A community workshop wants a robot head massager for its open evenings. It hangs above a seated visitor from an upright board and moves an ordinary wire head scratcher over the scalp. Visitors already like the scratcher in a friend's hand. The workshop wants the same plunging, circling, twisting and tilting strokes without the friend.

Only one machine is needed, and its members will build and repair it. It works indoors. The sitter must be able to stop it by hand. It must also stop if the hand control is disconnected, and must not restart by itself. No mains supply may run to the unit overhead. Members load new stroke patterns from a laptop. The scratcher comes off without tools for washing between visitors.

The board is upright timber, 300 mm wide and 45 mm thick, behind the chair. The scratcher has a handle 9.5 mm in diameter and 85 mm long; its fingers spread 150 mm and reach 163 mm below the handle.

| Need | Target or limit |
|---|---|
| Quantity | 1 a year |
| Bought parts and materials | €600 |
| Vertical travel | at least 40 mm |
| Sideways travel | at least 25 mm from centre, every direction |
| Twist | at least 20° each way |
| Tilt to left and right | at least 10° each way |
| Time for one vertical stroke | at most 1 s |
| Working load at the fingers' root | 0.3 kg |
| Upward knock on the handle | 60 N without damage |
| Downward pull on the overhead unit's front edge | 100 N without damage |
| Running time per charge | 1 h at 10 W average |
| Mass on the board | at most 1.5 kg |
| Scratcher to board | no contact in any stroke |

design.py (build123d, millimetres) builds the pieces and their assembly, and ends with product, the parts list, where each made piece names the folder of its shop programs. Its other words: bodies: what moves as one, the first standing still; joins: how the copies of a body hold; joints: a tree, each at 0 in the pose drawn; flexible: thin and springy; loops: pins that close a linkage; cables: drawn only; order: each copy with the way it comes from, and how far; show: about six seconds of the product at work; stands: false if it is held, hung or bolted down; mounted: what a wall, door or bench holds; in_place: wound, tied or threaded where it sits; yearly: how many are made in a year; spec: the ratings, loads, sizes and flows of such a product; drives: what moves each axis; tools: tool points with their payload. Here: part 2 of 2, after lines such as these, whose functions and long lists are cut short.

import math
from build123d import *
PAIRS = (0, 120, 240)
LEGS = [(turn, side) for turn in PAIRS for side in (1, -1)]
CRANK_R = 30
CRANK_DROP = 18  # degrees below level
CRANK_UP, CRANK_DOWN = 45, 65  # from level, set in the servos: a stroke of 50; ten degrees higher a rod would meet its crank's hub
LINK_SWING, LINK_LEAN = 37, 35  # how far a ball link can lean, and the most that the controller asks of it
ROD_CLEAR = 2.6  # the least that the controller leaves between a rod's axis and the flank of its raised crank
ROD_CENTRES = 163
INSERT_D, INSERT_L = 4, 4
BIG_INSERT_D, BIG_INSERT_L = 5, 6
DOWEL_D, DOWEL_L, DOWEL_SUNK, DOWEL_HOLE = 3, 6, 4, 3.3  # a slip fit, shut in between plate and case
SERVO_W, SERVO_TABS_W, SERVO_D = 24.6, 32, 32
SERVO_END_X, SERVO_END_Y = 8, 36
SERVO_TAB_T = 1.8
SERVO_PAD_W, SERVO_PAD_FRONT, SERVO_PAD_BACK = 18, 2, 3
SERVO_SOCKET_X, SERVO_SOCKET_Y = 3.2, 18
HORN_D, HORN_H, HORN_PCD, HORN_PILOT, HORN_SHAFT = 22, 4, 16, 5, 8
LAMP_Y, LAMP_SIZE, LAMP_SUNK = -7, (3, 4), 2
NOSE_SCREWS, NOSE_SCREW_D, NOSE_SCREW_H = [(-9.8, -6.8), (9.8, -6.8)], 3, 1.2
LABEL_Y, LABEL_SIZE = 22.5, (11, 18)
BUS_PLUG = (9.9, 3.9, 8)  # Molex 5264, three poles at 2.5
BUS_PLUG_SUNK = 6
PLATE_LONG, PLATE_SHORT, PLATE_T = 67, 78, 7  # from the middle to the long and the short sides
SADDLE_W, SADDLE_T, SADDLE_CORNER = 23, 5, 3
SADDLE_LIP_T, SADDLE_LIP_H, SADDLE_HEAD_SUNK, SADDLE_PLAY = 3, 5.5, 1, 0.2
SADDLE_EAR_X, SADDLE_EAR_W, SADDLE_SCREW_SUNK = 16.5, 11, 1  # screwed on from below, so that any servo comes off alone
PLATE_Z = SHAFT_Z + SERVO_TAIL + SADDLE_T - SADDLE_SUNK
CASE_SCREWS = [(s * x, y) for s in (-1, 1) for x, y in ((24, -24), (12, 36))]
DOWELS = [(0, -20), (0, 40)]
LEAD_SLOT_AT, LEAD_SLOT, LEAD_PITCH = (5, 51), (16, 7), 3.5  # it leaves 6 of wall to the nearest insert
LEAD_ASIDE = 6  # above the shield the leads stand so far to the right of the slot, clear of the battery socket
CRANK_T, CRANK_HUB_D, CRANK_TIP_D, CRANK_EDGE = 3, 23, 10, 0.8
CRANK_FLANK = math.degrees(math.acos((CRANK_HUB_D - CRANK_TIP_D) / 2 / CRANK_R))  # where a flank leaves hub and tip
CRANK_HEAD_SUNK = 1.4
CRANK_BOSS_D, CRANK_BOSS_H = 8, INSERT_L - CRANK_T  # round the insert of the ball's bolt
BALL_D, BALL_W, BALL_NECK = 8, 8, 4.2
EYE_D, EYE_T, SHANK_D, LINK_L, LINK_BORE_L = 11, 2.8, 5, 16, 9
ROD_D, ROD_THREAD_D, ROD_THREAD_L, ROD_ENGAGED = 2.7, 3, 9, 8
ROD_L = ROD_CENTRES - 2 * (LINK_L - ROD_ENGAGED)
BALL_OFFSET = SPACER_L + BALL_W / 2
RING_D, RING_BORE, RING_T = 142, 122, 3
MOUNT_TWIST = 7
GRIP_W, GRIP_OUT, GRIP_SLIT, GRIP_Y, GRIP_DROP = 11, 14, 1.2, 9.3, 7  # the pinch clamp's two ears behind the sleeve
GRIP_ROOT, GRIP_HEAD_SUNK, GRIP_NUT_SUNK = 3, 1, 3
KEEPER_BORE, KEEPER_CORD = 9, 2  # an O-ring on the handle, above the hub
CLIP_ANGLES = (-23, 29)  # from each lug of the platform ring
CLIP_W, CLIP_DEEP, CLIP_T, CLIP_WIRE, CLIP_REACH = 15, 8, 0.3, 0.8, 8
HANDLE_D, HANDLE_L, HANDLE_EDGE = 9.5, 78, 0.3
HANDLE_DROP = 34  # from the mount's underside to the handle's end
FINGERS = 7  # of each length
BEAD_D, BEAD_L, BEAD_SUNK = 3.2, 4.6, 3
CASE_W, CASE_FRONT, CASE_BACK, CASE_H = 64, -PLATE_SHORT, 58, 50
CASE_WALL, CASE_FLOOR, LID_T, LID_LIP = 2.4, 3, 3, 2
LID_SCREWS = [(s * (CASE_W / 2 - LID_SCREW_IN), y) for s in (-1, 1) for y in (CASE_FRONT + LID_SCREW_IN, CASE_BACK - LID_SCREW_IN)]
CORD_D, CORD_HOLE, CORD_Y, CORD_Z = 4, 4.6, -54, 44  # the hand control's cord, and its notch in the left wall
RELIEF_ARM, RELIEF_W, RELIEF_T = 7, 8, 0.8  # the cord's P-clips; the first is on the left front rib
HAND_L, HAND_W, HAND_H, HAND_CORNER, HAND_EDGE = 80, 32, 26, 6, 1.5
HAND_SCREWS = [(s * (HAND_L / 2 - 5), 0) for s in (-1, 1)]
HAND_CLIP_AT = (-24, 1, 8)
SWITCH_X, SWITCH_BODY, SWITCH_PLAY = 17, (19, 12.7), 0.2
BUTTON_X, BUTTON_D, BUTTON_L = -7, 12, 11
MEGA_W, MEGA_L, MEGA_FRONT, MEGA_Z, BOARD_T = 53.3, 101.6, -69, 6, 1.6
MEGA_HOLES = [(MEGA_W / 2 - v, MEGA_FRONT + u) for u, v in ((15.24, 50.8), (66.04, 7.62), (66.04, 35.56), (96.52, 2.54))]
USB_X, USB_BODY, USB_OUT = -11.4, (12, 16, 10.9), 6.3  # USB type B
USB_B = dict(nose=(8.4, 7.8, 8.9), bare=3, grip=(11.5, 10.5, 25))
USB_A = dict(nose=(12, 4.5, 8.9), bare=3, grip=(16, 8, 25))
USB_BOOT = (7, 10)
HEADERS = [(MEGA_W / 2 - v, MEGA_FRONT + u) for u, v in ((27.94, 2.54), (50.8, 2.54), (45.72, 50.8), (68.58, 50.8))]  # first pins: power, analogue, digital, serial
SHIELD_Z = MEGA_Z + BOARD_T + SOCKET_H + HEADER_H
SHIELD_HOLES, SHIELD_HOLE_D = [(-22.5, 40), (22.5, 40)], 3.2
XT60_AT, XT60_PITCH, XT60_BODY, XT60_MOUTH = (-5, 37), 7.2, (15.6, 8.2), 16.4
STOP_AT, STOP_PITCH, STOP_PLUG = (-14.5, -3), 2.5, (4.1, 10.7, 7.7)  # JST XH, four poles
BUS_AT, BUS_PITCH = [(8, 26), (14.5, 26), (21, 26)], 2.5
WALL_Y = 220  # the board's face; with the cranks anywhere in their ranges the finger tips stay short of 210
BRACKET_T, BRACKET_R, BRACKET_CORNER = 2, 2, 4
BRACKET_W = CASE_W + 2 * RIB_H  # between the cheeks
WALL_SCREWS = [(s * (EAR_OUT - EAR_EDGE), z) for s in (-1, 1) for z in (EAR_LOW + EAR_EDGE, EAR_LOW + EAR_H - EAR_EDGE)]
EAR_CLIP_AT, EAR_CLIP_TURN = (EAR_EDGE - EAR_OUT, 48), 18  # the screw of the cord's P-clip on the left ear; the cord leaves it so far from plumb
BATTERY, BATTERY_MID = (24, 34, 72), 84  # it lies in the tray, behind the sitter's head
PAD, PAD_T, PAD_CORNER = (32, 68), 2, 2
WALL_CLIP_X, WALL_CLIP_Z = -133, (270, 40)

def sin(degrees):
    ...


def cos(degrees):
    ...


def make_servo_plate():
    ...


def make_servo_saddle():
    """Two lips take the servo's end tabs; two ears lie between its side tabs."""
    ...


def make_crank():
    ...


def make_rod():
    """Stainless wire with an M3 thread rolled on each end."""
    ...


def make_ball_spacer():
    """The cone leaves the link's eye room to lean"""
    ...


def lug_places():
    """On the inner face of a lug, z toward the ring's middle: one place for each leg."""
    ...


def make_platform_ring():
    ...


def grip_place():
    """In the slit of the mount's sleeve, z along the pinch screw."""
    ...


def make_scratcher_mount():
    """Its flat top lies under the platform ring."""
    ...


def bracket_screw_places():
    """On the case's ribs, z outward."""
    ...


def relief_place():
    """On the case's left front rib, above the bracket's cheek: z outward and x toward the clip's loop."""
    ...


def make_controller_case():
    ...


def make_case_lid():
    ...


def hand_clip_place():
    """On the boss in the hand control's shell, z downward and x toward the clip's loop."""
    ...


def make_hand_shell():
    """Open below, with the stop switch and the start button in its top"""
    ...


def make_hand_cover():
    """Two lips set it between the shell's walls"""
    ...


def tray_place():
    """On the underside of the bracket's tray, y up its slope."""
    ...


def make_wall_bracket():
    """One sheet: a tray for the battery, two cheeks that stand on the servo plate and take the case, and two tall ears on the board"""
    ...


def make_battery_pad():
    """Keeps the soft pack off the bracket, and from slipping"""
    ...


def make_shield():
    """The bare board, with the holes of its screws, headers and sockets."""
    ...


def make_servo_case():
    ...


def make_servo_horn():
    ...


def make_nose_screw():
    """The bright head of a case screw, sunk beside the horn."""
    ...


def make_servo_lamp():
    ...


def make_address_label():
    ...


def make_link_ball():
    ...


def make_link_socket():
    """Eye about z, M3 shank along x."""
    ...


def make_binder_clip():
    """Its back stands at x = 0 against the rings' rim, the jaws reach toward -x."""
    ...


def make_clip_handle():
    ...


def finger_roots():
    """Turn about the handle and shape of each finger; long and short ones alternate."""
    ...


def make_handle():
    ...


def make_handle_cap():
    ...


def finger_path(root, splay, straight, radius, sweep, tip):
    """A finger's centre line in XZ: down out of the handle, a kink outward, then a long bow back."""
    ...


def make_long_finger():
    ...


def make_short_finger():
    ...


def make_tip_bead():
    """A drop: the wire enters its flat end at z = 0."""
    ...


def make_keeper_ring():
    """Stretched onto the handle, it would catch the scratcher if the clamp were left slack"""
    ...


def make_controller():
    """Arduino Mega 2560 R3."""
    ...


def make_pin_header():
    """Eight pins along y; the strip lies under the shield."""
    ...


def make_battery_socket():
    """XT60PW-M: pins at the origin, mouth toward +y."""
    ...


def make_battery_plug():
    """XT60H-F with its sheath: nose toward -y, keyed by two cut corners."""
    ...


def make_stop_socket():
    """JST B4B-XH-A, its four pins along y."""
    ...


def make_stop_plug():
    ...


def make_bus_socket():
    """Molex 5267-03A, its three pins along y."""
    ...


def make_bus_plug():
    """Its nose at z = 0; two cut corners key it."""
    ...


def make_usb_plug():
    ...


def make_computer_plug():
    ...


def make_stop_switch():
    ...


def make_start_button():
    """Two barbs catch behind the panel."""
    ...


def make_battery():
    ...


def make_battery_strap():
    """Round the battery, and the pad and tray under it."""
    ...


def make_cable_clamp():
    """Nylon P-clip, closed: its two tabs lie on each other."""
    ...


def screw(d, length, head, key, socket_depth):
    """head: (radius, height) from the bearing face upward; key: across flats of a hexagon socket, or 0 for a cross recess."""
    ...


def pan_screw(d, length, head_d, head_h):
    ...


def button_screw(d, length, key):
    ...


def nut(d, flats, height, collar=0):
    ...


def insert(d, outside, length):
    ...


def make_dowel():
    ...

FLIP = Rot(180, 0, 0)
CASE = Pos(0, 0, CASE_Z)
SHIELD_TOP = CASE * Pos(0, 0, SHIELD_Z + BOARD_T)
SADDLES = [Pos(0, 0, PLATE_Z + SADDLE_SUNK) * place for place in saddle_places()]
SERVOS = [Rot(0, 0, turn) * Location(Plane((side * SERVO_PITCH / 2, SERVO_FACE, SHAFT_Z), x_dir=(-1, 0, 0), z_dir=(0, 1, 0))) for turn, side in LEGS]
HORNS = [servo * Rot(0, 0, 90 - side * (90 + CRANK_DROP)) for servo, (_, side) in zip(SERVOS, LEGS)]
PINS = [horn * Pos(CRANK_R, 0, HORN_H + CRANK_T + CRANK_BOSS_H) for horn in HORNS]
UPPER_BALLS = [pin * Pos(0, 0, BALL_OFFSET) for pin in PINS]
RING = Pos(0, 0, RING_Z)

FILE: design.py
LUGS = [RING * place for place in lug_places()]
LOWER_BALLS = [lug * Pos(0, 0, BALL_OFFSET) for lug in LUGS]
MOUNT = RING * Rot(0, 0, MOUNT_TWIST)
GRIP = MOUNT * grip_place()
HANDLE = RING * Pos(0, 0, -RING_T - HANDLE_DROP)
CLIPS = [RING * Rot(0, 0, turn - 90 + angle) * Pos(RING_D / 2, 0, 0) for turn in PAIRS for angle in CLIP_ANGLES]
TRAY = CASE * tray_place()
BATTERY_AT = TRAY * Location(Plane((0, BATTERY_MID, BRACKET_T + PAD_T + BATTERY[0] / 2), x_dir=(0, 0, -1), z_dir=(0, 1, 0)))
BATTERY_PLUG = SHIELD_TOP * Pos(XT60_AT[0], XT60_AT[1] + XT60_MOUTH, XT60_BODY[1] / 2)
STOP_PLUG_AT = SHIELD_TOP * Pos(*STOP_AT, 2)
HAND = Pos(-300, -75, LID_T) * Rot(0, 0, 180)  # it lies on the bench, and the sitter takes it in hand
SWITCH, BUTTON = HAND * Pos(SWITCH_X, 0, HAND_H), HAND * Pos(BUTTON_X, 0, HAND_H)
RELIEFS = [CASE * relief_place(), HAND * hand_clip_place()]
WALL_CLIPS = [CASE * Pos(EAR_CLIP_AT[0], WALL_Y - BRACKET_T, EAR_CLIP_AT[1]) * Rot(90, 0, 180 - EAR_CLIP_TURN),
              *[Pos(WALL_CLIP_X, WALL_Y, z) * Rot(90, 0, 180) for z in WALL_CLIP_Z]]
USB_PLUG = CASE * Pos(USB_X, MEGA_FRONT - USB_OUT, MEGA_Z + BOARD_T + USB_BODY[2] / 2) * Rot(90, 0, 0)
COMPUTER_PLUG = Pos(-340, -225, USB_A["grip"][1] / 2) * Rot(90, 90, 0)  # on the bench, where the computer stands
SHIELD_PLUGS = [SHIELD_TOP * Pos(x, y, 0.8) for x, y in BUS_AT]


def at(place, x=0, y=0, z=0):
    return (place * Pos(x, y, z)).position


def way(place, x=0, y=0, z=1):
    return at(place, x, y, z) - at(place)


def servo_plug(leg, outer):
    """A plug in a servo's back, in the socket away from or toward the other servo of its pair."""
    x = LEGS[leg][1] * SERVO_SOCKET_X * (-1 if outer else 1)
    return SERVOS[leg] * Pos(x, SERVO_SOCKET_Y, BUS_PLUG_SUNK - SERVO_D - SERVO_PAD_BACK) * FLIP


def link_place(ball, other):
    """A socket on its ball: the shank points at the rod's other ball, the eye stands as square as it can."""
    along = (at(other) - at(ball)).normalized()
    return Location(Plane(at(ball), x_dir=along, z_dir=way(ball) - along * along.dot(way(ball))))


def bead_place(turn, shape):
    path = finger_path(**shape)
    return HANDLE * Rot(0, 0, turn) * Location(Plane(path @ 1 - (path % 1) * BEAD_SUNK, z_dir=path % 1))


UPPER_LINKS = [link_place(a, b) for a, b in zip(UPPER_BALLS, LOWER_BALLS)]
LOWER_LINKS = [link_place(b, a) for a, b in zip(UPPER_BALLS, LOWER_BALLS)]
SERVO_PLUGS = [servo_plug(leg, outer) for first in (0, 2, 4) for leg, outer in ((first, True), (first, False), (first + 1, False))]
BEADS = [bead_place(turn, shape) for turn, shape in finger_roots()]
# The four end tabs of a servo, on their outer faces
TABS = [Pos(s * SERVO_END_X, SERVO_END_Y, z) * turn for z, turn in ((0, Rot(0, 0, 0)), (-SERVO_D, FLIP)) for s in (-1, 1)]


def pose(x=0, y=0, z=0, roll=0, pitch=0, yaw=0):
    """The six crank angles that shift and turn the ring so far from where it is drawn. Like the controller, it refuses what a crank or a link cannot follow."""
    move, height = Pos(x, y, z) * RING * Rot(roll, pitch, yaw) * RING.inverse(), HORN_H + CRANK_T + CRANK_BOSS_H + BALL_OFFSET
    angles = {}
    for n, (servo, ball, (_, side)) in enumerate(zip(SERVOS, LOWER_BALLS, LEGS), 1):
        p = at(servo.inverse() * move * ball) - Vector(0, 0, height)
        spread = math.acos((p.length**2 + CRANK_R**2 - ROD_CENTRES**2) / (2 * CRANK_R * math.hypot(p.X, p.Y)))
        drop = math.degrees(math.atan2(-p.Y, side * p.X) - spread)
        horn = servo * Rot(0, 0, 90 - side * (90 + drop))
        rod = Edge.make_line(at(horn, CRANK_R, 0, height), at(move * ball))
        flank = Edge.make_line(*[at(horn, along + d / 2 * cos(CRANK_FLANK), -side * d / 2 * sin(CRANK_FLANK), HORN_H + CRANK_T) for along, d in ((0, CRANK_HUB_D), (CRANK_R, CRANK_TIP_D))])
        leans = any(abs((rod % 0).dot(way(bolt))) > sin(LINK_LEAN) for bolt in (servo, move * ball))
        if not -CRANK_UP <= drop <= CRANK_DOWN or leans or rod.distance_to(flank) < ROD_CLEAR:
            raise ValueError(f"leg {n} cannot follow this pose")
        angles[f"crank {n}"] = round(drop - CRANK_DROP, 1)
    return angles


if __name__ == "__main__":
    servo_case, servo_horn, servo_lamp, label, saddle = make_servo_case(), make_servo_horn(), make_servo_lamp(), make_address_label(), make_servo_saddle()
    crank, rod, spacer, link_ball, link_socket = make_crank(), make_rod(), make_ball_spacer(), make_link_ball(), make_link_socket()
    long_finger, short_finger, bead = make_long_finger(), make_short_finger(), make_tip_bead()
    clip, clip_handle, cable_clamp, nose_screw = make_binder_clip(), make_clip_handle(), make_cable_clamp(), make_nose_screw()
    header, bus_socket, bus_plug, dowel = make_pin_header(), make_bus_socket(), make_bus_plug(), make_dowel()
    m2_screw, horn_screw, m2_nut = pan_screw(2, 6, 4, 1.6), pan_screw(2, 5, 4, 1.6), nut(2, 4, 1.6)
    sunk_screw = screw(3, 8, [(1.51, -1.86), (3.36, 0)], 2, 1.4)
    ball_bolt = screw(3, 14, [(2.75, 0), (2.75, 2.7), (2.5, 3)], 2.5, 1.6)
    grip_screw, short_screw, bracket_screw = button_screw(3, 12, 2), button_screw(3, 6, 2), button_screw(4, 8, 2.5)
    board_screw, clamp_screw, wall_screw = pan_screw(2.2, 6.5, 4.2, 1.8), pan_screw(2.9, 16, 5.5, 2.4), pan_screw(4.8, 38, 9.1, 4)
    lock_nut, m3_insert, m4_insert = nut(3, 5.5, 2.4, 1.6), insert(3, INSERT_D, INSERT_L), insert(4, BIG_INSERT_D, BIG_INSERT_L)

    assembly = Compound(children=[
        Pos(0, 0, PLATE_Z) * make_servo_plate(),  # Servo plate-1
        *[place * saddle for place in SADDLES],  # Servo saddle
        *[place * Pos(s * SADDLE_EAR_X, 0) * FLIP * m3_insert for place in SADDLES for s in (-1, 1)],  # Saddle insert
        *[place * Pos(s * SADDLE_EAR_X, 0, SADDLE_SCREW_SUNK - SADDLE_T) * FLIP * sunk_screw for place in SADDLES for s in (-1, 1)],  # Saddle screw
        *[place * servo_case for place in SERVOS],  # Servo case
        *[place * servo_horn for place in HORNS],  # Servo horn
        *[place * Pos(0, LAMP_Y, LAMP_SUNK - SERVO_D - SERVO_PAD_BACK) * servo_lamp for place in SERVOS],  # Servo lamp
        *[place * Pos(x, y) * nose_screw for place in SERVOS for x, y in NOSE_SCREWS],  # Nose screw
        *[place * Pos(0, LABEL_Y, SERVO_PAD_FRONT) * label for place in SERVOS],  # Address label
        *[place * tab * Pos(0, 0, SADDLE_LIP_T - SADDLE_HEAD_SUNK + SADDLE_PLAY / 2) * m2_screw for place in SERVOS for tab in TABS],  # Servo screw
        *[place * tab * Pos(0, 0, -SERVO_TAB_T) * FLIP * Rot(0, 0, 90) * m2_nut for place in SERVOS for tab in TABS],  # Servo nut
        *[place * Pos(0, 0, HORN_H) * crank for place in HORNS],  # Crank
        *[place * Rot(0, 0, 90 * k) * Pos(HORN_PCD / 2, 0, HORN_H + CRANK_T - CRANK_HEAD_SUNK) * horn_screw for place in HORNS for k in range(4)],  # Horn screw
        *[place * m3_insert for place in PINS],  # Crank insert
        *[place * spacer for place in PINS + LUGS],  # Ball spacer
        *[place * link_ball for place in UPPER_BALLS + LOWER_BALLS],  # Link ball
        *[place * Pos(0, 0, BALL_W / 2) * ball_bolt for place in UPPER_BALLS],  # Crank bolt
        *[place * link_socket for place in UPPER_LINKS + LOWER_LINKS],  # Link socket
        *[place * Pos(LINK_L - ROD_ENGAGED, 0) * Rot(0, 90, 0) * rod for place in UPPER_LINKS],  # Rod
        RING * make_platform_ring(),  # Platform ring-1
        *[place * m3_insert for place in LUGS],  # Lug insert
        *[place * Pos(0, 0, BALL_W / 2) * ball_bolt for place in LOWER_BALLS],  # Lug bolt
        MOUNT * make_scratcher_mount(),  # Scratcher mount-1
        GRIP * Pos(0, 0, GRIP_NUT_SUNK - GRIP_W / 2) * FLIP * lock_nut,  # Grip nut-1
        GRIP * Pos(0, 0, GRIP_W / 2 - GRIP_HEAD_SUNK) * grip_screw,  # Grip screw-1
        RING * Pos(0, 0, KEEPER_CORD / 2) * make_keeper_ring(),  # Keeper ring-1
        CLIPS[0] * clip,  # Blue binder clip-1
        CLIPS[1] * clip,  # Tan binder clip-1
        *[place * clip for place in CLIPS[2:]],  # Binder clip
        *[place * Pos(-CLIP_DEEP, 0, s * (RING_T + CLIP_T + CLIP_WIRE / 2 + 0.02)) * clip_handle for place in CLIPS for s in (-1, 1)],  # Clip handle
        HANDLE * make_handle(),  # Handle-1
        HANDLE * Pos(0, 0, HANDLE_L) * make_handle_cap(),  # Handle cap-1
        *[HANDLE * Rot(0, 0, turn) * long_finger for turn, _ in finger_roots()[::2]],  # Long finger
        *[HANDLE * Rot(0, 0, turn) * short_finger for turn, _ in finger_roots()[1::2]],  # Short finger
        *[place * bead for place in BEADS],  # Tip bead
        CASE * make_controller_case(),  # Controller case-1
        *[CASE * Pos(x, y, -DOWEL_SUNK) * dowel for x, y in DOWELS],  # Dowel
        *[CASE * Pos(x, y) * m3_insert for x, y in CASE_SCREWS],  # Plate insert
        *[CASE * Pos(x, y, CASE_FLOOR) * sunk_screw for x, y in CASE_SCREWS],  # Case screw
        *[CASE * Pos(x, y, z) * m3_insert for spots, z in ((LID_SCREWS, CASE_H), (SHIELD_HOLES, SHIELD_Z)) for x, y in spots],  # Case insert
        CASE * Pos(0, 0, CASE_H) * make_case_lid(),  # Case lid-1
        *[CASE * Pos(x, y, CASE_H + LID_T) * sunk_screw for x, y in LID_SCREWS],  # Lid screw
        CASE * Pos(0, 0, MEGA_Z) * make_controller(),  # Controller-1
        *[CASE * Pos(x, y, MEGA_Z + BOARD_T) * board_screw for x, y in MEGA_HOLES],  # Controller screw
        CASE * Pos(0, 0, SHIELD_Z) * make_shield(),  # Shield-1
        *[SHIELD_TOP * Pos(x, y) * short_screw for x, y in SHIELD_HOLES],  # Shield screw
        *[CASE * Pos(x, y, SHIELD_Z) * header for x, y in HEADERS],  # Pin header
        SHIELD_TOP * Pos(*XT60_AT) * make_battery_socket(),  # Battery socket-1
        BATTERY_PLUG * make_battery_plug(),  # Battery plug-1
        SHIELD_TOP * Pos(*STOP_AT) * make_stop_socket(),  # Stop socket-1
        STOP_PLUG_AT * make_stop_plug(),  # Stop plug-1
        *[SHIELD_TOP * Pos(x, y) * bus_socket for x, y in BUS_AT],  # Bus socket
        *[place * bus_plug for place in SERVO_PLUGS + SHIELD_PLUGS],  # Bus plug
        HAND * make_hand_shell(),  # Hand shell-1
        HAND * Pos(0, 0, -LID_T) * make_hand_cover(),  # Hand cover-1
        *[HAND * Pos(x, y) * FLIP * m3_insert for x, y in HAND_SCREWS],  # Hand insert
        *[HAND * Pos(x, y, -LID_T) * FLIP * sunk_screw for x, y in HAND_SCREWS],  # Hand screw
        SWITCH * make_stop_switch(),  # Stop switch-1
        BUTTON * make_start_button(),  # Start button-1
        *[place * m3_insert for place in RELIEFS],  # Clamp insert
        *[place * cable_clamp for place in RELIEFS],  # Cable clamp
        *[place * Pos(0, 0, 2 * RELIEF_T) * short_screw for place in RELIEFS],  # Clamp screw
        CASE * make_wall_bracket(),  # Wall bracket-1
        *[CASE * place * m4_insert for place in bracket_screw_places()],  # Bracket insert
        *[CASE * place * Pos(0, 0, BRACKET_T) * bracket_screw for place in bracket_screw_places()],  # Bracket screw
        *[CASE * Pos(x, WALL_Y - BRACKET_T, z) * Rot(90, 0, 0) * wall_screw for x, z in WALL_SCREWS],  # Wall screw
        *[place * cable_clamp for place in WALL_CLIPS],  # Wall clamp
        *[place * Pos(0, 0, 2 * RELIEF_T) * clamp_screw for place in WALL_CLIPS],  # Wall clamp screw
        USB_PLUG * make_usb_plug(),  # USB plug-1
        COMPUTER_PLUG * make_computer_plug(),  # Computer plug-1
        TRAY * Pos(0, BATTERY_MID, BRACKET_T) * make_battery_pad(),  # Battery pad-1
        BATTERY_AT * Pos(0, 0, -BATTERY[2] / 2) * make_battery(),  # Battery-1
        BATTERY_AT * make_battery_strap(),  # Battery strap-1
    ])


# ---------------------------------------------------------------- product


def copies(name, count, group=0):
    """The names of so many copies: the first such group, or a later one."""
    return [f"{name}-{group * count + k}" for k in range(1, count + 1)]


def put(names, direction=(0, 0, 1), travel=30):
    return {"put": [names] if isinstance(names, str) else names, "from": list(direction), "travel": travel}


def lead(d, finish, *points):
    return {"d": d, "finish": finish, "through": [["frame", list(point), list(direction)] for point, direction in points]}


def thread(male, d, pitch, start, end):
    return {"male": male, "d": d, "pitch": pitch, "from": list(start), "to": list(end)}


def ball_joint(name, on, moves, ball, link):
    """Its range is what is left of the link's swing beyond the lean at which it stands."""
    free = LINK_SWING - math.ceil(way(link).get_angle(way(ball)))
    return {"name": name, "type": "ball", "on": on, "moves": moves, "at": at(ball), "axis": way(ball), "range": [-free, free]}


def servo_steps(leg):
    """A servo gets its label, saddle, plugs and crank on the bench."""
    n, out = leg + 1, way(SERVOS[leg])
    screws = copies("Servo screw", 4, leg)
    plugs = [f"Bus plug-{3 * (leg // 2) + k}" for k in ((3,) if leg % 2 else (1, 2))]
    return [
        {"group": f"crank {n}", "steps": [{"put": [f"Crank-{n}"]}, put(f"Crank insert-{n}", out, 8)]},
        {"group": f"servo {n}", "steps": [
            {"put": [f"Servo case-{n}", f"Servo horn-{n}", f"Servo lamp-{n}", *copies("Nose screw", 2, leg)]},
            put(f"Address label-{n}", out, 10),
            put(copies("Servo nut", 4, leg), travel=8),
            put(f"Servo saddle-{n}", travel=12),
            put(screws[:2], out, 10),
            put(screws[2:], -out, 10),
            put(plugs, -out, 12),
            put(f"@crank {n}", out, 10),
            put(copies("Horn screw", 4, leg), out, 10)]},
    ]


def rod_steps(leg):
    """The links are screwed on to length, and the rod is bolted to its crank from outside."""
    n, out, down = leg + 1, way(PINS[leg]), way(UPPER_LINKS[leg], 1, 0, 0)
    return [
        {"group": f"rod {n}", "steps": [
            {"put": [f"Rod-{n}"]},
            put([f"Link socket-{n}", f"Link ball-{n}"], -down, 12),
            put([f"Link socket-{n + 6}", f"Link ball-{n + 6}"], down, 12),
            put(f"Crank bolt-{n}", out, 18),
            put(f"Ball spacer-{n}", -out, 10)]},
        put(f"@rod {n}", out, 18),
    ]


def feed(pair, *under_plate):
    """From a socket on the shield, over its edge, in under the battery socket, down through the slot and under the plate to the first servo of a pair."""
    socket = (2, 0, 1)[pair]
    (x, y), lane, beside, slot = BUS_AT[socket], LANES[socket], LANES[socket] + LEAD_ASIDE, LEAD_SLOT_AT[1]
    top, arch = at(SHIELD_PLUGS[0], z=BUS_PLUG[2]).Z, (slot - y) / 2
    plug, turn = SERVO_PLUGS[3 * pair], Rot(0, 0, PAIRS[pair])
    end, out, across = at(plug, z=BUS_PLUG[2]), way(plug), way(turn, 1, 0, 0)
    rise = end + (out + Vector(0, 0, 1)) * BUS_BEND
    level = rise + (Vector(0, 0, 1) - across) * BUS_BEND
    return lead(BUS_D, "black rubber",
                ((x, y, top), (0, 0, 1)), (((x + beside) / 2, y + arch, top + arch), (beside - x, 2 * arch, 0)), ((beside, slot, top), (0, 0, -1)),
                (at(SHIELD_TOP, beside, slot, BUS_PLUG[2] / 2), (0, 0, -1)), (at(CASE, lane, slot, CASE_FLOOR), (0, 0, -1)),
                ((lane, slot, PLATE_Z), (0, 0, -1)), ((lane, slot - PLATE_Z + level.Z, level.Z), (0, -1, 0)),
                *[((u, v, level.Z), heading) for (u, v), heading in under_plate],
                (level, across), (rise, (0, 0, -1)), (end, -out))


def link_lead(pair, *slack):
    """From the first servo of a pair to the second."""
    first, second = SERVO_PLUGS[3 * pair + 1], SERVO_PLUGS[3 * pair + 2]
    start, end, out, across = at(first, z=BUS_PLUG[2]), at(second, z=BUS_PLUG[2]), way(first), way(Rot(0, 0, PAIRS[pair]), -1, 0, 0)
    slack = slack or [((start + end) / 2 + out * BUS_BEND - Vector(0, 0, 6), across)]
    return lead(BUS_D, "black rubber", (start, out), (start + (out + across) * BUS_BEND, across), *slack, (end + (out - across) * BUS_BEND, across), (end, -out))


def loose_wire(k):
    """One of the three wires of the right pair's link lead, which hangs in a loop and parts there."""
    loop = [((15, -17, 464), (0.5, 1, -0.3)), ((18, 4, 455), (-0.7, 1, -0.4)), ((4, 12, 449), (-1, 0, -0.4)), ((-3, 12, 439), (0.1, 0, -1)), ((10, 12, 425), (1, 0, -0.4)),
            ((28, 12, 423), (1, -0.1, 0)), ((42, 2, 428), (0.6, -1, 0.8)), ((43, -10, 443), (-0.4, -0.4, 1)), ((29, -10, 459), (-0.8, 0.5, 0.8))]
    shift = Vector(0.5, -0.8, 1.5) * k
    return {"d": CORE_D, "finish": "black rubber",
            "through": [[body, list(Vector(point) + shift), heading] for body, point, heading in link_lead(2, *loop)["through"]]}


def battery_lead(side, finish):
    start, end, along = at(BATTERY_PLUG, side * XT60_PITCH / 2, 15), at(BATTERY_AT, 0, -side * XT60_PITCH / 2, -BATTERY[2] / 2), way(BATTERY_AT)
    return lead(3, finish, (start, (0, 1, 0)), ((start + end) / 2 + Vector(0, 0, 11), end - start), (end, along))


def through_clamp(place):
    return [(at(place, RELIEF_ARM, y, CORD_D / 2 + RELIEF_T), way(place, 0, 1, 0)) for y in (-RELIEF_W / 2, RELIEF_W / 2)]


def hand_cord():
    """From the shield through the left wall, back along the bracket's cheek and down the board, taut from P-clip to P-clip.
    Only its last metre is free, and lies on the bench in a turn of slack"""
    x, y = STOP_AT
    beside = -BRACKET_W / 2 - BRACKET_T - CORD_D / 2 - RELIEF_T
    ear, edge, foot = [through_clamp(place) for place in WALL_CLIPS]
    slope = (edge[0][0] - ear[1][0]).normalized()
    mouth = at(RELIEFS[1], RELIEF_ARM, -HAND_L / 2 - HAND_CLIP_AT[0], CORD_D / 2 + RELIEF_T)
    return lead(CORD_D, "black rubber", (at(STOP_PLUG_AT, -0.5, 0, STOP_PLUG[2]), (0, 0, 1)), (at(CASE, x, y - CORD_BEND, CORD_Z), (0, -1, 0)),
                (at(CASE, x, CORD_Y + CORD_BEND, CORD_Z), (0, -1, 0)), (at(CASE, x - CORD_BEND, CORD_Y, CORD_Z), (-1, 0, 0)), (at(CASE, -CASE_W / 2, CORD_Y, CORD_Z), (-1, 0, 0)),
                (at(CASE, -CASE_W / 2 - CORD_BEND, CORD_Y + CORD_BEND, CORD_Z), (0, 1, 0)), *through_clamp(RELIEFS[0]),
                (at(CASE, beside, 10, CORD_Z + 1), (0, 1, 0.08)), (at(CASE, beside, 170, 66), (0, 1, 0.15)), (at(CASE, beside - 4, 200, 68), (-0.25, 1, -0.2)),
                *ear, (edge[0][0] - slope * 20, slope), *edge, *foot,
                ((-150, 190, 2), (-0.3, -1, 0)), ((-180, 60, 2), (-0.1, -1, 0)), ((-185, -64, 2), (0, -1, 0)), ((-245, -124, 2), (-1, 0, 0)), ((-310, -124, 2), (-1, 0, 0)),
                ((-370, -64, 2), (0, 1, 0)), ((-370, 30, 2), (0, 1, 0)), ((-295, 105, 2), (1, 0, 0)), ((-220, 30, 2), (0, -1, 0)), ((-220, -44, 2), (0, -1, 0)),
                (mouth + Vector(4, 0, 0), (-1, 0, 0)), *through_clamp(RELIEFS[1]))


def usb_lead():
    """From the controller's port, forward and aside to the computer, which holds its far end.
    Let go, its plug and its bend would keep it 125 from the middle; in the orbit the clips reach 111."""
    start, end = [at(place, z=plug["bare"] + plug["grip"][2] + USB_BOOT[1]) for place, plug in ((USB_PLUG, USB_B), (COMPUTER_PLUG, USB_A))]
    return lead(USB_D, "black rubber", (start, way(USB_PLUG)), ((-26, -133, 492), (-0.45, -0.25, -1)), ((-57, -141, 388), (-0.32, -0.1, -1)), ((-112, -161, 210), (-0.31, -0.12, -1)),
                ((-137, -171, 127), (-0.42, -0.17, -1)), ((-183, -189, 71), (-1, -0.4, -0.7)), ((-250, -214, 22), (-1, -0.3, -0.65)), (end, -way(COMPUTER_PLUG)))


def stop_lead(k, switch, x, drop, finish):
    """A core of the cord, from the end of its sheath to a solder tab."""
    start, end = at(RELIEFS[1], RELIEF_ARM + k, RELIEF_W / 2, CORD_D / 2 + RELIEF_T), at(switch, x, 0, -drop)
    along = way(HAND, 1, 0, 0)
    return lead(CORE_D, finish, (start, along), (end - along * 5 - Vector(0, 0, 5), along), (end, (0, 0, 1)))


BUS_D, BUS_BEND, CORE_D, CORD_BEND, USB_D = 2.4, 7.6, 1.3, 13, 4
LANES = [LEAD_SLOT_AT[0] + k * LEAD_PITCH for k in (-1, 0, 1)]
SERVO = "Dynamixel AX-12A bus servo 12 V, 1.5 A and 1.5 N m at stall, 254:1, with potentiometer"
BALL_LINK = "wide-angle ball link M3, nylon socket moulded round an 8 mm brass ball"
SCRATCHER = "wire head scratcher, 14 beaded fingers on a 9.5 mm handle"
BINDER_CLIP = "binder clip 15 mm"
BLACK, WHITE = "#1c1d20 plastic", "#f2ede4 plastic"
SUNK_SCREW, M3_INSERT = {"bought": "ISO10642 M3x8"}, {"bought": "INSERT M3x4"}
P_CLIP = {"bought": "P-clip for a 4 mm cable", "finish": "black plastic", "material": "PA6", "grams": 0.3}
LONG, SHORT, CLIP_NAMES = copies("Long finger", FINGERS), copies("Short finger", FINGERS), ["Blue binder clip-1", "Tan binder clip-1", *copies("Binder clip", 4)]
FINGER_NAMES = [name for both in zip(LONG, SHORT) for name in both]
SCRATCHER_NAMES = ["Handle-1", "Handle cap-1", *FINGER_NAMES, *copies("Tip bead", 2 * FINGERS)]
NUMBERS = range(1, 7)

product = {
    "name": "Stewart platform head massager robot",
    "yearly": 1,
    "pieces": {
        "Servo plate": {"folder": "servo_plate", "material": "PETG", "finish": BLACK},
        "Servo saddle": {"folder": "servo_saddle", "material": "PETG", "finish": "#2c2d31 plastic"},
        "Crank": {"folder": "crank", "material": "PETG", "finish": WHITE},
        "Rod": {"folder": "rod", "material": "stainless steel 304", "finish": "stainless steel",
                "threads": [thread(True, 3, 0.5, (0, 0, 0), (0, 0, ROD_THREAD_L)), thread(True, 3, 0.5, (0, 0, ROD_L), (0, 0, ROD_L - ROD_THREAD_L))]},
        "Ball spacer": {"folder": "ball_spacer", "material": "brass C360", "finish": "brass"},
        "Platform ring": {"folder": "platform_ring", "material": "PETG", "finish": WHITE},
        "Scratcher mount": {"folder": "scratcher_mount", "material": "PETG", "finish": WHITE},
        "Controller case": {"folder": "controller_case", "material": "PETG", "finish": BLACK},
        "Case lid": {"folder": "case_lid", "material": "PETG", "finish": BLACK},
        "Hand shell": {"folder": "hand_shell", "material": "PETG", "finish": BLACK},
        "Hand cover": {"folder": "hand_cover", "material": "PETG", "finish": BLACK},
        "Wall bracket": {"folder": "wall_bracket", "material": "aluminium 5052-H32", "finish": "black anodised aluminium"},
        "Battery pad": {"folder": "battery_pad", "material": "rubber EPDM", "finish": "black rubber"},
        "Shield": {"folder": "shield", "material": "FR4", "finish": "green plastic"},
        "Servo case": {"bought": SERVO, "finish": "#26272b plastic", "material": "PA6-GF30", "grams": 51.5},
        "Servo horn": {"bought": SERVO, "finish": "#55565a plastic", "material": "acetal (POM)", "grams": 3,
                       "threads": [thread(False, 2, 0.4, (x, y, HORN_H), (x, y, 0.1)) for x, y in ((HORN_PCD / 2 * cos(a), HORN_PCD / 2 * sin(a)) for a in range(0, 360, 90))]},
        "Servo lamp": {"bought": SERVO, "finish": "#ff4a1c plastic", "material": "PC", "grams": 0.1},
        "Nose screw": {"bought": SERVO, "finish": "nickel", "material": "cold-heading steel C10C", "grams": 0.05},
        "Address label": {"bought": "self-adhesive label 11 x 18", "finish": "white plastic", "material": "PET", "grams": 0.04},
        "Link socket": {"bought": BALL_LINK, "finish": "#1e1814 plastic", "material": "PA6", "grams": 0.5,
                        "threads": [thread(False, 3, 0.5, (LINK_L, 0, 0), (LINK_L - LINK_BORE_L, 0, 0))]},
        "Link ball": {"bought": BALL_LINK, "finish": "nickel", "material": "brass C360", "grams": 1.8},
        "Handle": {"bought": SCRATCHER, "finish": "aluminium", "material": "aluminium 6061-T6", "grams": 8},
        "Handle cap": {"bought": SCRATCHER, "finish": "aluminium", "material": "aluminium 6061-T6", "grams": 1.4},
        "Long finger": {"bought": SCRATCHER, "finish": "stainless steel", "material": "stainless spring steel 301", "grams": 0.9, "flexible": True},
        "Short finger": {"bought": SCRATCHER, "finish": "stainless steel", "material": "stainless spring steel 301", "grams": 0.7, "flexible": True},
        "Tip bead": {"bought": SCRATCHER, "finish": "#2a1710 plastic", "material": "resin", "grams": 0.03},
        "Keeper ring": {"bought": "ORING 9x2"},
        "Blue binder clip": {"bought": BINDER_CLIP, "finish": "#46688f paint", "material": "spring steel", "grams": 0.9},
        "Tan binder clip": {"bought": BINDER_CLIP, "finish": "#b98a52 paint", "material": "spring steel", "grams": 0.9},
        "Binder clip": {"bought": BINDER_CLIP, "finish": "black paint", "material": "spring steel", "grams": 0.9},
        "Clip handle": {"bought": BINDER_CLIP, "finish": "nickel", "material": "spring steel", "grams": 0.2},
        "Controller": {"bought": "Arduino Mega 2560 R3 controller board, 7 to 12 V", "finish": "#0b6f8c plastic", "material": "FR4", "grams": 37},
        "Pin header": {"bought": "pin header 1 x 8, 2.54 mm", "finish": "black plastic", "material": "PBT-GF30", "grams": 0.5},
        "Battery socket": {"bought": "XT60PW-M board connector 30 A", "finish": "yellow plastic", "material": "PA6", "grams": 4},
        "Battery plug": {"bought": "XT60H-F plug 30 A", "finish": "yellow plastic", "material": "PA6", "grams": 4},
        "Stop socket": {"bought": "JST B4B-XH-A header 3 A", "finish": "white plastic", "material": "PA6", "grams": 0.6},
        "Stop plug": {"bought": "JST XHP-4 plug 3 A", "finish": "white plastic", "material": "PA6", "grams": 0.4},
        "Bus socket": {"bought": "Molex 5267-03A header 3 A", "finish": "white plastic", "material": "PA6", "grams": 0.3},
        "Bus plug": {"bought": "Molex 5264-03 plug 3 A", "finish": "#d8d4c8 plastic", "material": "PA6", "grams": 0.3},
        "USB plug": {"bought": "USB type B plug, moulded on its lead", "finish": "black plastic", "material": "PVC", "grams": 6},
        "Computer plug": {"bought": "USB type A plug, moulded on its lead", "finish": "black plastic", "material": "PVC", "grams": 6},
        "Stop switch": {"bought": "SWITCH rocker", "finish": "red plastic"},  # latching
        "Start button": {"bought": "snap-in push button switch 12 mm, momentary, 1 A", "finish": "green plastic", "material": "PA6", "grams": 2},
        "Cable clamp": P_CLIP, "Wall clamp": P_CLIP,
        "Battery": {"bought": "lithium-polymer battery 3S 11.1 V 1.3 Ah 25C", "finish": "#2b2f3a plastic", "grams": 115},
        "Battery strap": {"bought": "hook-and-loop strap 16 mm", "finish": "black fabric", "material": "fabric", "grams": 2},
        "Saddle insert": M3_INSERT, "Crank insert": M3_INSERT, "Lug insert": M3_INSERT, "Plate insert": M3_INSERT,
        "Case insert": M3_INSERT, "Clamp insert": M3_INSERT, "Hand insert": M3_INSERT,

        "Saddle screw": SUNK_SCREW, "Case screw": SUNK_SCREW, "Lid screw": SUNK_SCREW, "Hand screw": SUNK_SCREW,
        "Servo screw": {"bought": "ISO7045 M2x6"},  # with a nylon locking patch
        "Servo nut": {"bought": "ISO4032 M2"},
        "Horn screw": {"bought": "ISO7045 M2x5"},
        # Both ball bolts have a nylon locking patch; 0.5 N m clamps ball and spacer on the brass insert with about 600 N
        "Crank bolt": {"bought": "ISO4762 M3x14"},
        "Lug bolt": {"bought": "ISO4762 M3x14"},
        "Grip nut": {"bought": "ISO10511 M3"},
        "Grip screw": {"bought": "ISO7380 M3x12"},  # half a turn past snug draws the slit sleeve shut on the handle
        "Dowel": {"bought": "ISO2338 3x6"},
        "Controller screw": {"bought": "TAPPING 2.2x6.5"},
        "Shield screw": {"bought": "ISO7380 M3x6"},
        "Clamp screw": {"bought": "ISO7380 M3x6"},
        "Bracket insert": {"bought": "INSERT M4x6"},
        "Bracket screw": {"bought": "ISO7380 M4x8"},
        # They go 36 deep into the upright timber board, in 3 mm pilot holes; a 100 N pull on the plate asks 195 N of each upper one
        "Wall screw": {"bought": "TAPPING 4.8x38"},
        "Wall clamp screw": {"bought": "TAPPING 2.9x16"},  # into the board too, in 2 mm pilot holes; the first goes through the bracket's ear
    },
    "bodies": {
        "frame": ["Servo plate-1"],
        **{f"crank {n}": [f"Servo horn-{n}", f"Crank-{n}", *copies("Horn screw", 4, n - 1), f"Crank insert-{n}", f"Crank bolt-{n}", f"Ball spacer-{n}", f"Link ball-{n}"] for n in NUMBERS},
        **{f"rod {n}": [f"Rod-{n}", f"Link socket-{n}", f"Link socket-{n + 6}"] for n in NUMBERS},
        "platform": ["Platform ring-1", *copies("Lug insert", 6), *copies("Lug bolt", 6), *copies("Ball spacer", 6, 1), *copies("Link ball", 6, 1),
                     "Scratcher mount-1", "Grip nut-1", "Grip screw-1", "Keeper ring-1", *CLIP_NAMES, *copies("Clip handle", 12), *SCRATCHER_NAMES],
    },
    "joins": [
        *[[f"Address label-{n}", f"Servo case-{n}", "glue"] for n in NUMBERS],
        *[[f"Crank insert-{n}", f"Crank-{n}", "press"] for n in NUMBERS],
        *[[name, "Platform ring-1", "press"] for name in copies("Lug insert", 6)],
        *[[name, "Servo plate-1", "press"] for name in copies("Saddle insert", 12) + copies("Plate insert", 4)],
        *[[name, "Controller case-1", "press"] for name in [*copies("Case insert", 6), *copies("Bracket insert", 6), "Clamp insert-1"]],
        *[[name, "Hand shell-1", "press"] for name in [*copies("Hand insert", 2), "Clamp insert-2"]],
        *[[name, ring, "clamp"] for name in CLIP_NAMES for ring in ("Platform ring-1", "Scratcher mount-1")],
        # the scratcher comes bonded
        *[[name, "Handle-1", "glue"] for name in ["Handle cap-1", *FINGER_NAMES]],
        *[[name, wire, "glue"] for name, wire in zip(copies("Tip bead", 2 * FINGERS), FINGER_NAMES)],
        ["Handle-1", "Scratcher mount-1", "clamp"],
        ["Keeper ring-1", "Handle-1", "press"],
        *[[name, "Shield-1", "solder"] for name in [*copies("Pin header", 4), *copies("Bus socket", 3), "Battery socket-1", "Stop socket-1"]],
        *[[name, "Controller-1", "press"] for name in copies("Pin header", 4)],
        *[[name, f"Servo case-{2 * pair + k}", "press"] for pair in range(3) for name, k in zip(copies("Bus plug", 3, pair), (1, 1, 2))],
        *[[name, socket, "press"] for name, socket in zip(copies("Bus plug", 3, 3), copies("Bus socket", 3))],
        ["Battery plug-1", "Battery socket-1", "press"],
        ["Stop plug-1", "Stop socket-1", "press"],
        ["USB plug-1", "Controller-1", "press"],
        *[[name, "Hand shell-1", "snap"] for name in ("Stop switch-1", "Start button-1")],
        ["Battery pad-1", "Wall bracket-1", "glue"],
        ["Battery strap-1", "Battery-1", "tie"],
        ["Battery strap-1", "Wall bracket-1", "tie"],
    ],
    "joints": [
        *[{"name": f"crank {n}", "type": "hinge", "on": "frame", "moves": f"crank {n}", "at": at(servo), "axis": way(servo) * -side,
           "range": [-CRANK_UP - CRANK_DROP, CRANK_DOWN - CRANK_DROP]} for n, servo, (_, side) in zip(NUMBERS, SERVOS, LEGS)],
        # The cranks set the links' lean. One crank alone over its whole range asks 28 degrees, a shift of 40 asks 29, and a shift of 32 with a twist of 22 asks 34.
        # As on any six-rod platform, not every mix of crank angles can be followed: the controller works from the ring's pose, and keeps the lean within LINK_LEAN
        # and each rod ROD_CLEAR off its crank. In all such poses the lower links stand 0.6 or more off the lugs.
        *[ball_joint(f"upper ball {n}", f"crank {n}", f"rod {n}", ball, link) for n, ball, link in zip(NUMBERS, UPPER_BALLS, UPPER_LINKS)],
        ball_joint("lower ball 1", "rod 1", "platform", LOWER_BALLS[0], LOWER_LINKS[0]),
    ],
    "loops": [{"type": "ball", "between": [f"rod {n}", "platform"], "at": at(ball), "axis": way(ball)} for n, ball in zip(NUMBERS[1:], LOWER_BALLS[1:])],
    # The servos' torque limit is set to 0.6 N m, 20 N at a ball; if one trips or stops answering, the controller lets all six go slack.
    "drives": [{"joint": f"crank {n}", "by": [f"Servo case-{n}", f"Servo horn-{n}"], "rated": 0.3, "peak": 1.5, "speed": 354, "brake": False} for n in NUMBERS],
    "tools": [{"on": "Handle-1", "at": at(HANDLE), "payload_kg": 0.3}],  # the scalp's push and drag, taken as a weight at the fingers' root
    # Pack rail: 3S battery, 11.1 V, 9 A with all six servos stalled; XT60, 16 AWG, 10 A fuse on the shield.
    #   The pack has no guard of its own; it is unplugged, and charged off the robot on a balancing charger.
    # Servo rail: the pack rail through the shield's power transistor; 11.1 V, 9 A. The start button turns it on and it holds itself on,
    #   until the stop switch opens, the cord parts, or it sinks under 10.2 V; then it stays off until the button is pressed again.
    # Hand control: a cord of four 0.25 mm2 cores (JST XH); two take the transistor's gate current, 1 mA, through the stop switch, and two go to the button.
    # Servos: three bus leads of ground, servo rail and data, each behind its own 3 A fuse to one pair (3 A at stall), and a link lead within the pair.
    #   Each servo holds its motor driver, potentiometer and lamp, and has no brake.
    # Logic: 5 V, 0.1 A, from the controller's and the shield's regulators, fed from the servo rail through a diode.
    # The controller's third serial port drives the data line through the shield's buffers; further presses of the button choose the pattern.
    # USB: 5 V, 0.1 A from a computer, for programming and for trials on a dummy head. The robot runs without it, and the lead is pulled out before anyone sits.
    "cables": [
        feed(0, ((13, 25), (0.5, -1, 0))),
        feed(1, ((LANES[0] - 2, 28), (-0.3, -1, 0)), ((-15, 9.5), (-1, 0, 0))),
        feed(2, ((LANES[1], 20), (0, -1, 0)), ((7, 0), (0, -1, 0))),
        link_lead(0),
        link_lead(1),
        *[loose_wire(k) for k in (-1, 0, 1)],
        battery_lead(1, "red rubber"),
        battery_lead(-1, "black rubber"),
        usb_lead(),
        hand_cord(),
        stop_lead(1, SWITCH, 3.5, 17, "red rubber"),
        stop_lead(0.3, SWITCH, -3.5, 17, "red rubber"),
        stop_lead(-0.3, BUTTON, 2.5, BUTTON_L + 5, "green rubber"),
        stop_lead(-1, BUTTON, -2.5, BUTTON_L + 5, "black rubber"),
    ],
    # Plugs come on their leads, which are laid as the plugs go in; a link lead's second plug goes in once both servos hang
    "order": [
        {"put": ["Servo plate-1"]},
        put(copies("Saddle insert", 12), (0, 0, -1), 12),
        put(copies("Plate insert", 4), travel=12),
        *[step for leg in range(6) for step in (*servo_steps(leg), put(f"@servo {leg + 1}", (0, 0, -1), 60), put(copies("Saddle screw", 2, leg), (0, 0, -1), 65))],
        {"group": "case", "steps": [
            {"put": ["Controller case-1"]},
            put(copies("Case insert", 6), travel=40),
            put("Clamp insert-1", (-1, 0, 0), 10),
            put(copies("Bracket insert", 3), (-1, 0, 0), 10),
            put(copies("Bracket insert", 3, 1), (1, 0, 0), 10)]},
        put(copies("Dowel", 2), travel=12),
        put("@case", travel=20),
        put(copies("Case screw", 4), travel=60),
        put("Controller-1", travel=60),
        put(copies("Controller screw", 4), travel=60),
        {"group": "shield", "steps": [
            {"put": ["Shield-1"]},
            put(copies("Pin header", 4), (0, 0, -1), 10),
            put([*copies("Bus socket", 3), "Battery socket-1", "Stop socket-1"], travel=10)]},
        put("@shield", travel=60),
        put(copies("Shield screw", 2), travel=45),
        put([*copies("Bus plug", 3, 3), "Stop plug-1"], travel=35),
        put("Case lid-1", travel=15),
        put(copies("Lid screw", 4), travel=15),
        *[step for leg in range(6) for step in rod_steps(leg)],
        {"group": "ring", "steps": [{"put": ["Platform ring-1"]}, *[put(f"Lug insert-{n}", way(lug), 8) for n, lug in zip(NUMBERS, LUGS)]]},
        put("@ring", (0, 0, -1), 30),
        *[step for n, lug in zip(NUMBERS, LUGS) for step in (put(f"Ball spacer-{n + 6}", way(lug, -LEGS[n - 1][1], 0, 0), 15), put(f"Lug bolt-{n}", way(lug), 18))],
        {"group": "mount", "steps": [
            {"put": ["Scratcher mount-1"]},
            put("Grip nut-1", -way(GRIP), 8),
            put(SCRATCHER_NAMES, (0, 0, -1), 70),
            put("Grip screw-1", way(GRIP), 16),
            put("Keeper ring-1", travel=55)]},
        put("@mount", (0, 0, -1), 60),
        *[put([name, *copies("Clip handle", 2, k)], way(place, 1, 0, 0), 15) for k, (name, place) in enumerate(zip(CLIP_NAMES, CLIPS))],
        put("Wall bracket-1", (0, 1, 0), 30),
        put(copies("Bracket screw", 3), (-1, 0, 0), 12),
        put(copies("Bracket screw", 3, 1), (1, 0, 0), 12),
        put(copies("Wall screw", 4), (0, -1, 0), 42),
        put("Battery pad-1", way(TRAY), 60),
        put("Battery-1", way(TRAY), 60),
        {"put": ["Battery strap-1"], "in_place": "wound"},
        put("Battery plug-1", (0, 1, 0), 14),
        put("Cable clamp-1", (-1, 0, 0), 10),
        put("Clamp screw-1", (-1, 0, 0), 12),
        put(copies("Wall clamp", 3), (0, -1, 0), 10),
        put(copies("Wall clamp screw", 3), (0, -1, 0), 20),
        {"group": "hand control", "steps": [
            {"put": ["Hand shell-1"]},
            put([*copies("Hand insert", 2), "Clamp insert-2"], (0, 0, -1), 15),
            put(["Stop switch-1", "Start button-1"], travel=22),
            put("Cable clamp-2", (0, 0, -1), 12),
            put("Clamp screw-2", (0, 0, -1), 15),
            put("Hand cover-1", (0, 0, -1), 10),
            put(copies("Hand screw", 2), (0, 0, -1), 12)]},
        put("@hand control", travel=40),
        put("USB plug-1", (0, -1, 0), 14),
        put("Computer plug-1"),
    ],
    "show": [
        {"move": pose(z=24), "seconds": 0.6},
        {"move": pose(z=-15), "seconds": 0.6},
        {"move": pose(z=4, yaw=22), "seconds": 0.6},
        {"move": pose(z=4, yaw=-22), "seconds": 0.7},
        *[{"move": pose(x=32 * cos(a), y=32 * sin(a), z=4), "seconds": 0.3, "steady": True} for a in range(0, 361, 45)],
        {"move": pose(z=4, pitch=12), "seconds": 0.5},
        {"move": pose(z=4, pitch=-12), "seconds": 0.6},
        {"move": pose(), "seconds": 0.4},
    ],
    "stands": False,
    "mounted": ["Wall bracket-1", *copies("Wall screw", 4), "Wall clamp-2", "Wall clamp-3", *copies("Wall clamp screw", 3)],  # what is screwed to the board
    "spec": {"grams": 1020, "volts": 11.1, "watts": 10, "run_hours": 1,
             # a hand's pull on the plate's front edge, and the six drives' rated thrust
             "loads": [{"on": "Servo plate-1", "newtons": 100, "way": [0, 0, -1], "at": [0, 5 - PLATE_SHORT, PLATE_Z + PLATE_T / 2]},
                       {"on": "Handle-1", "newtons": 60, "way": [0, 0, 1], "at": at(HANDLE)}]},
}
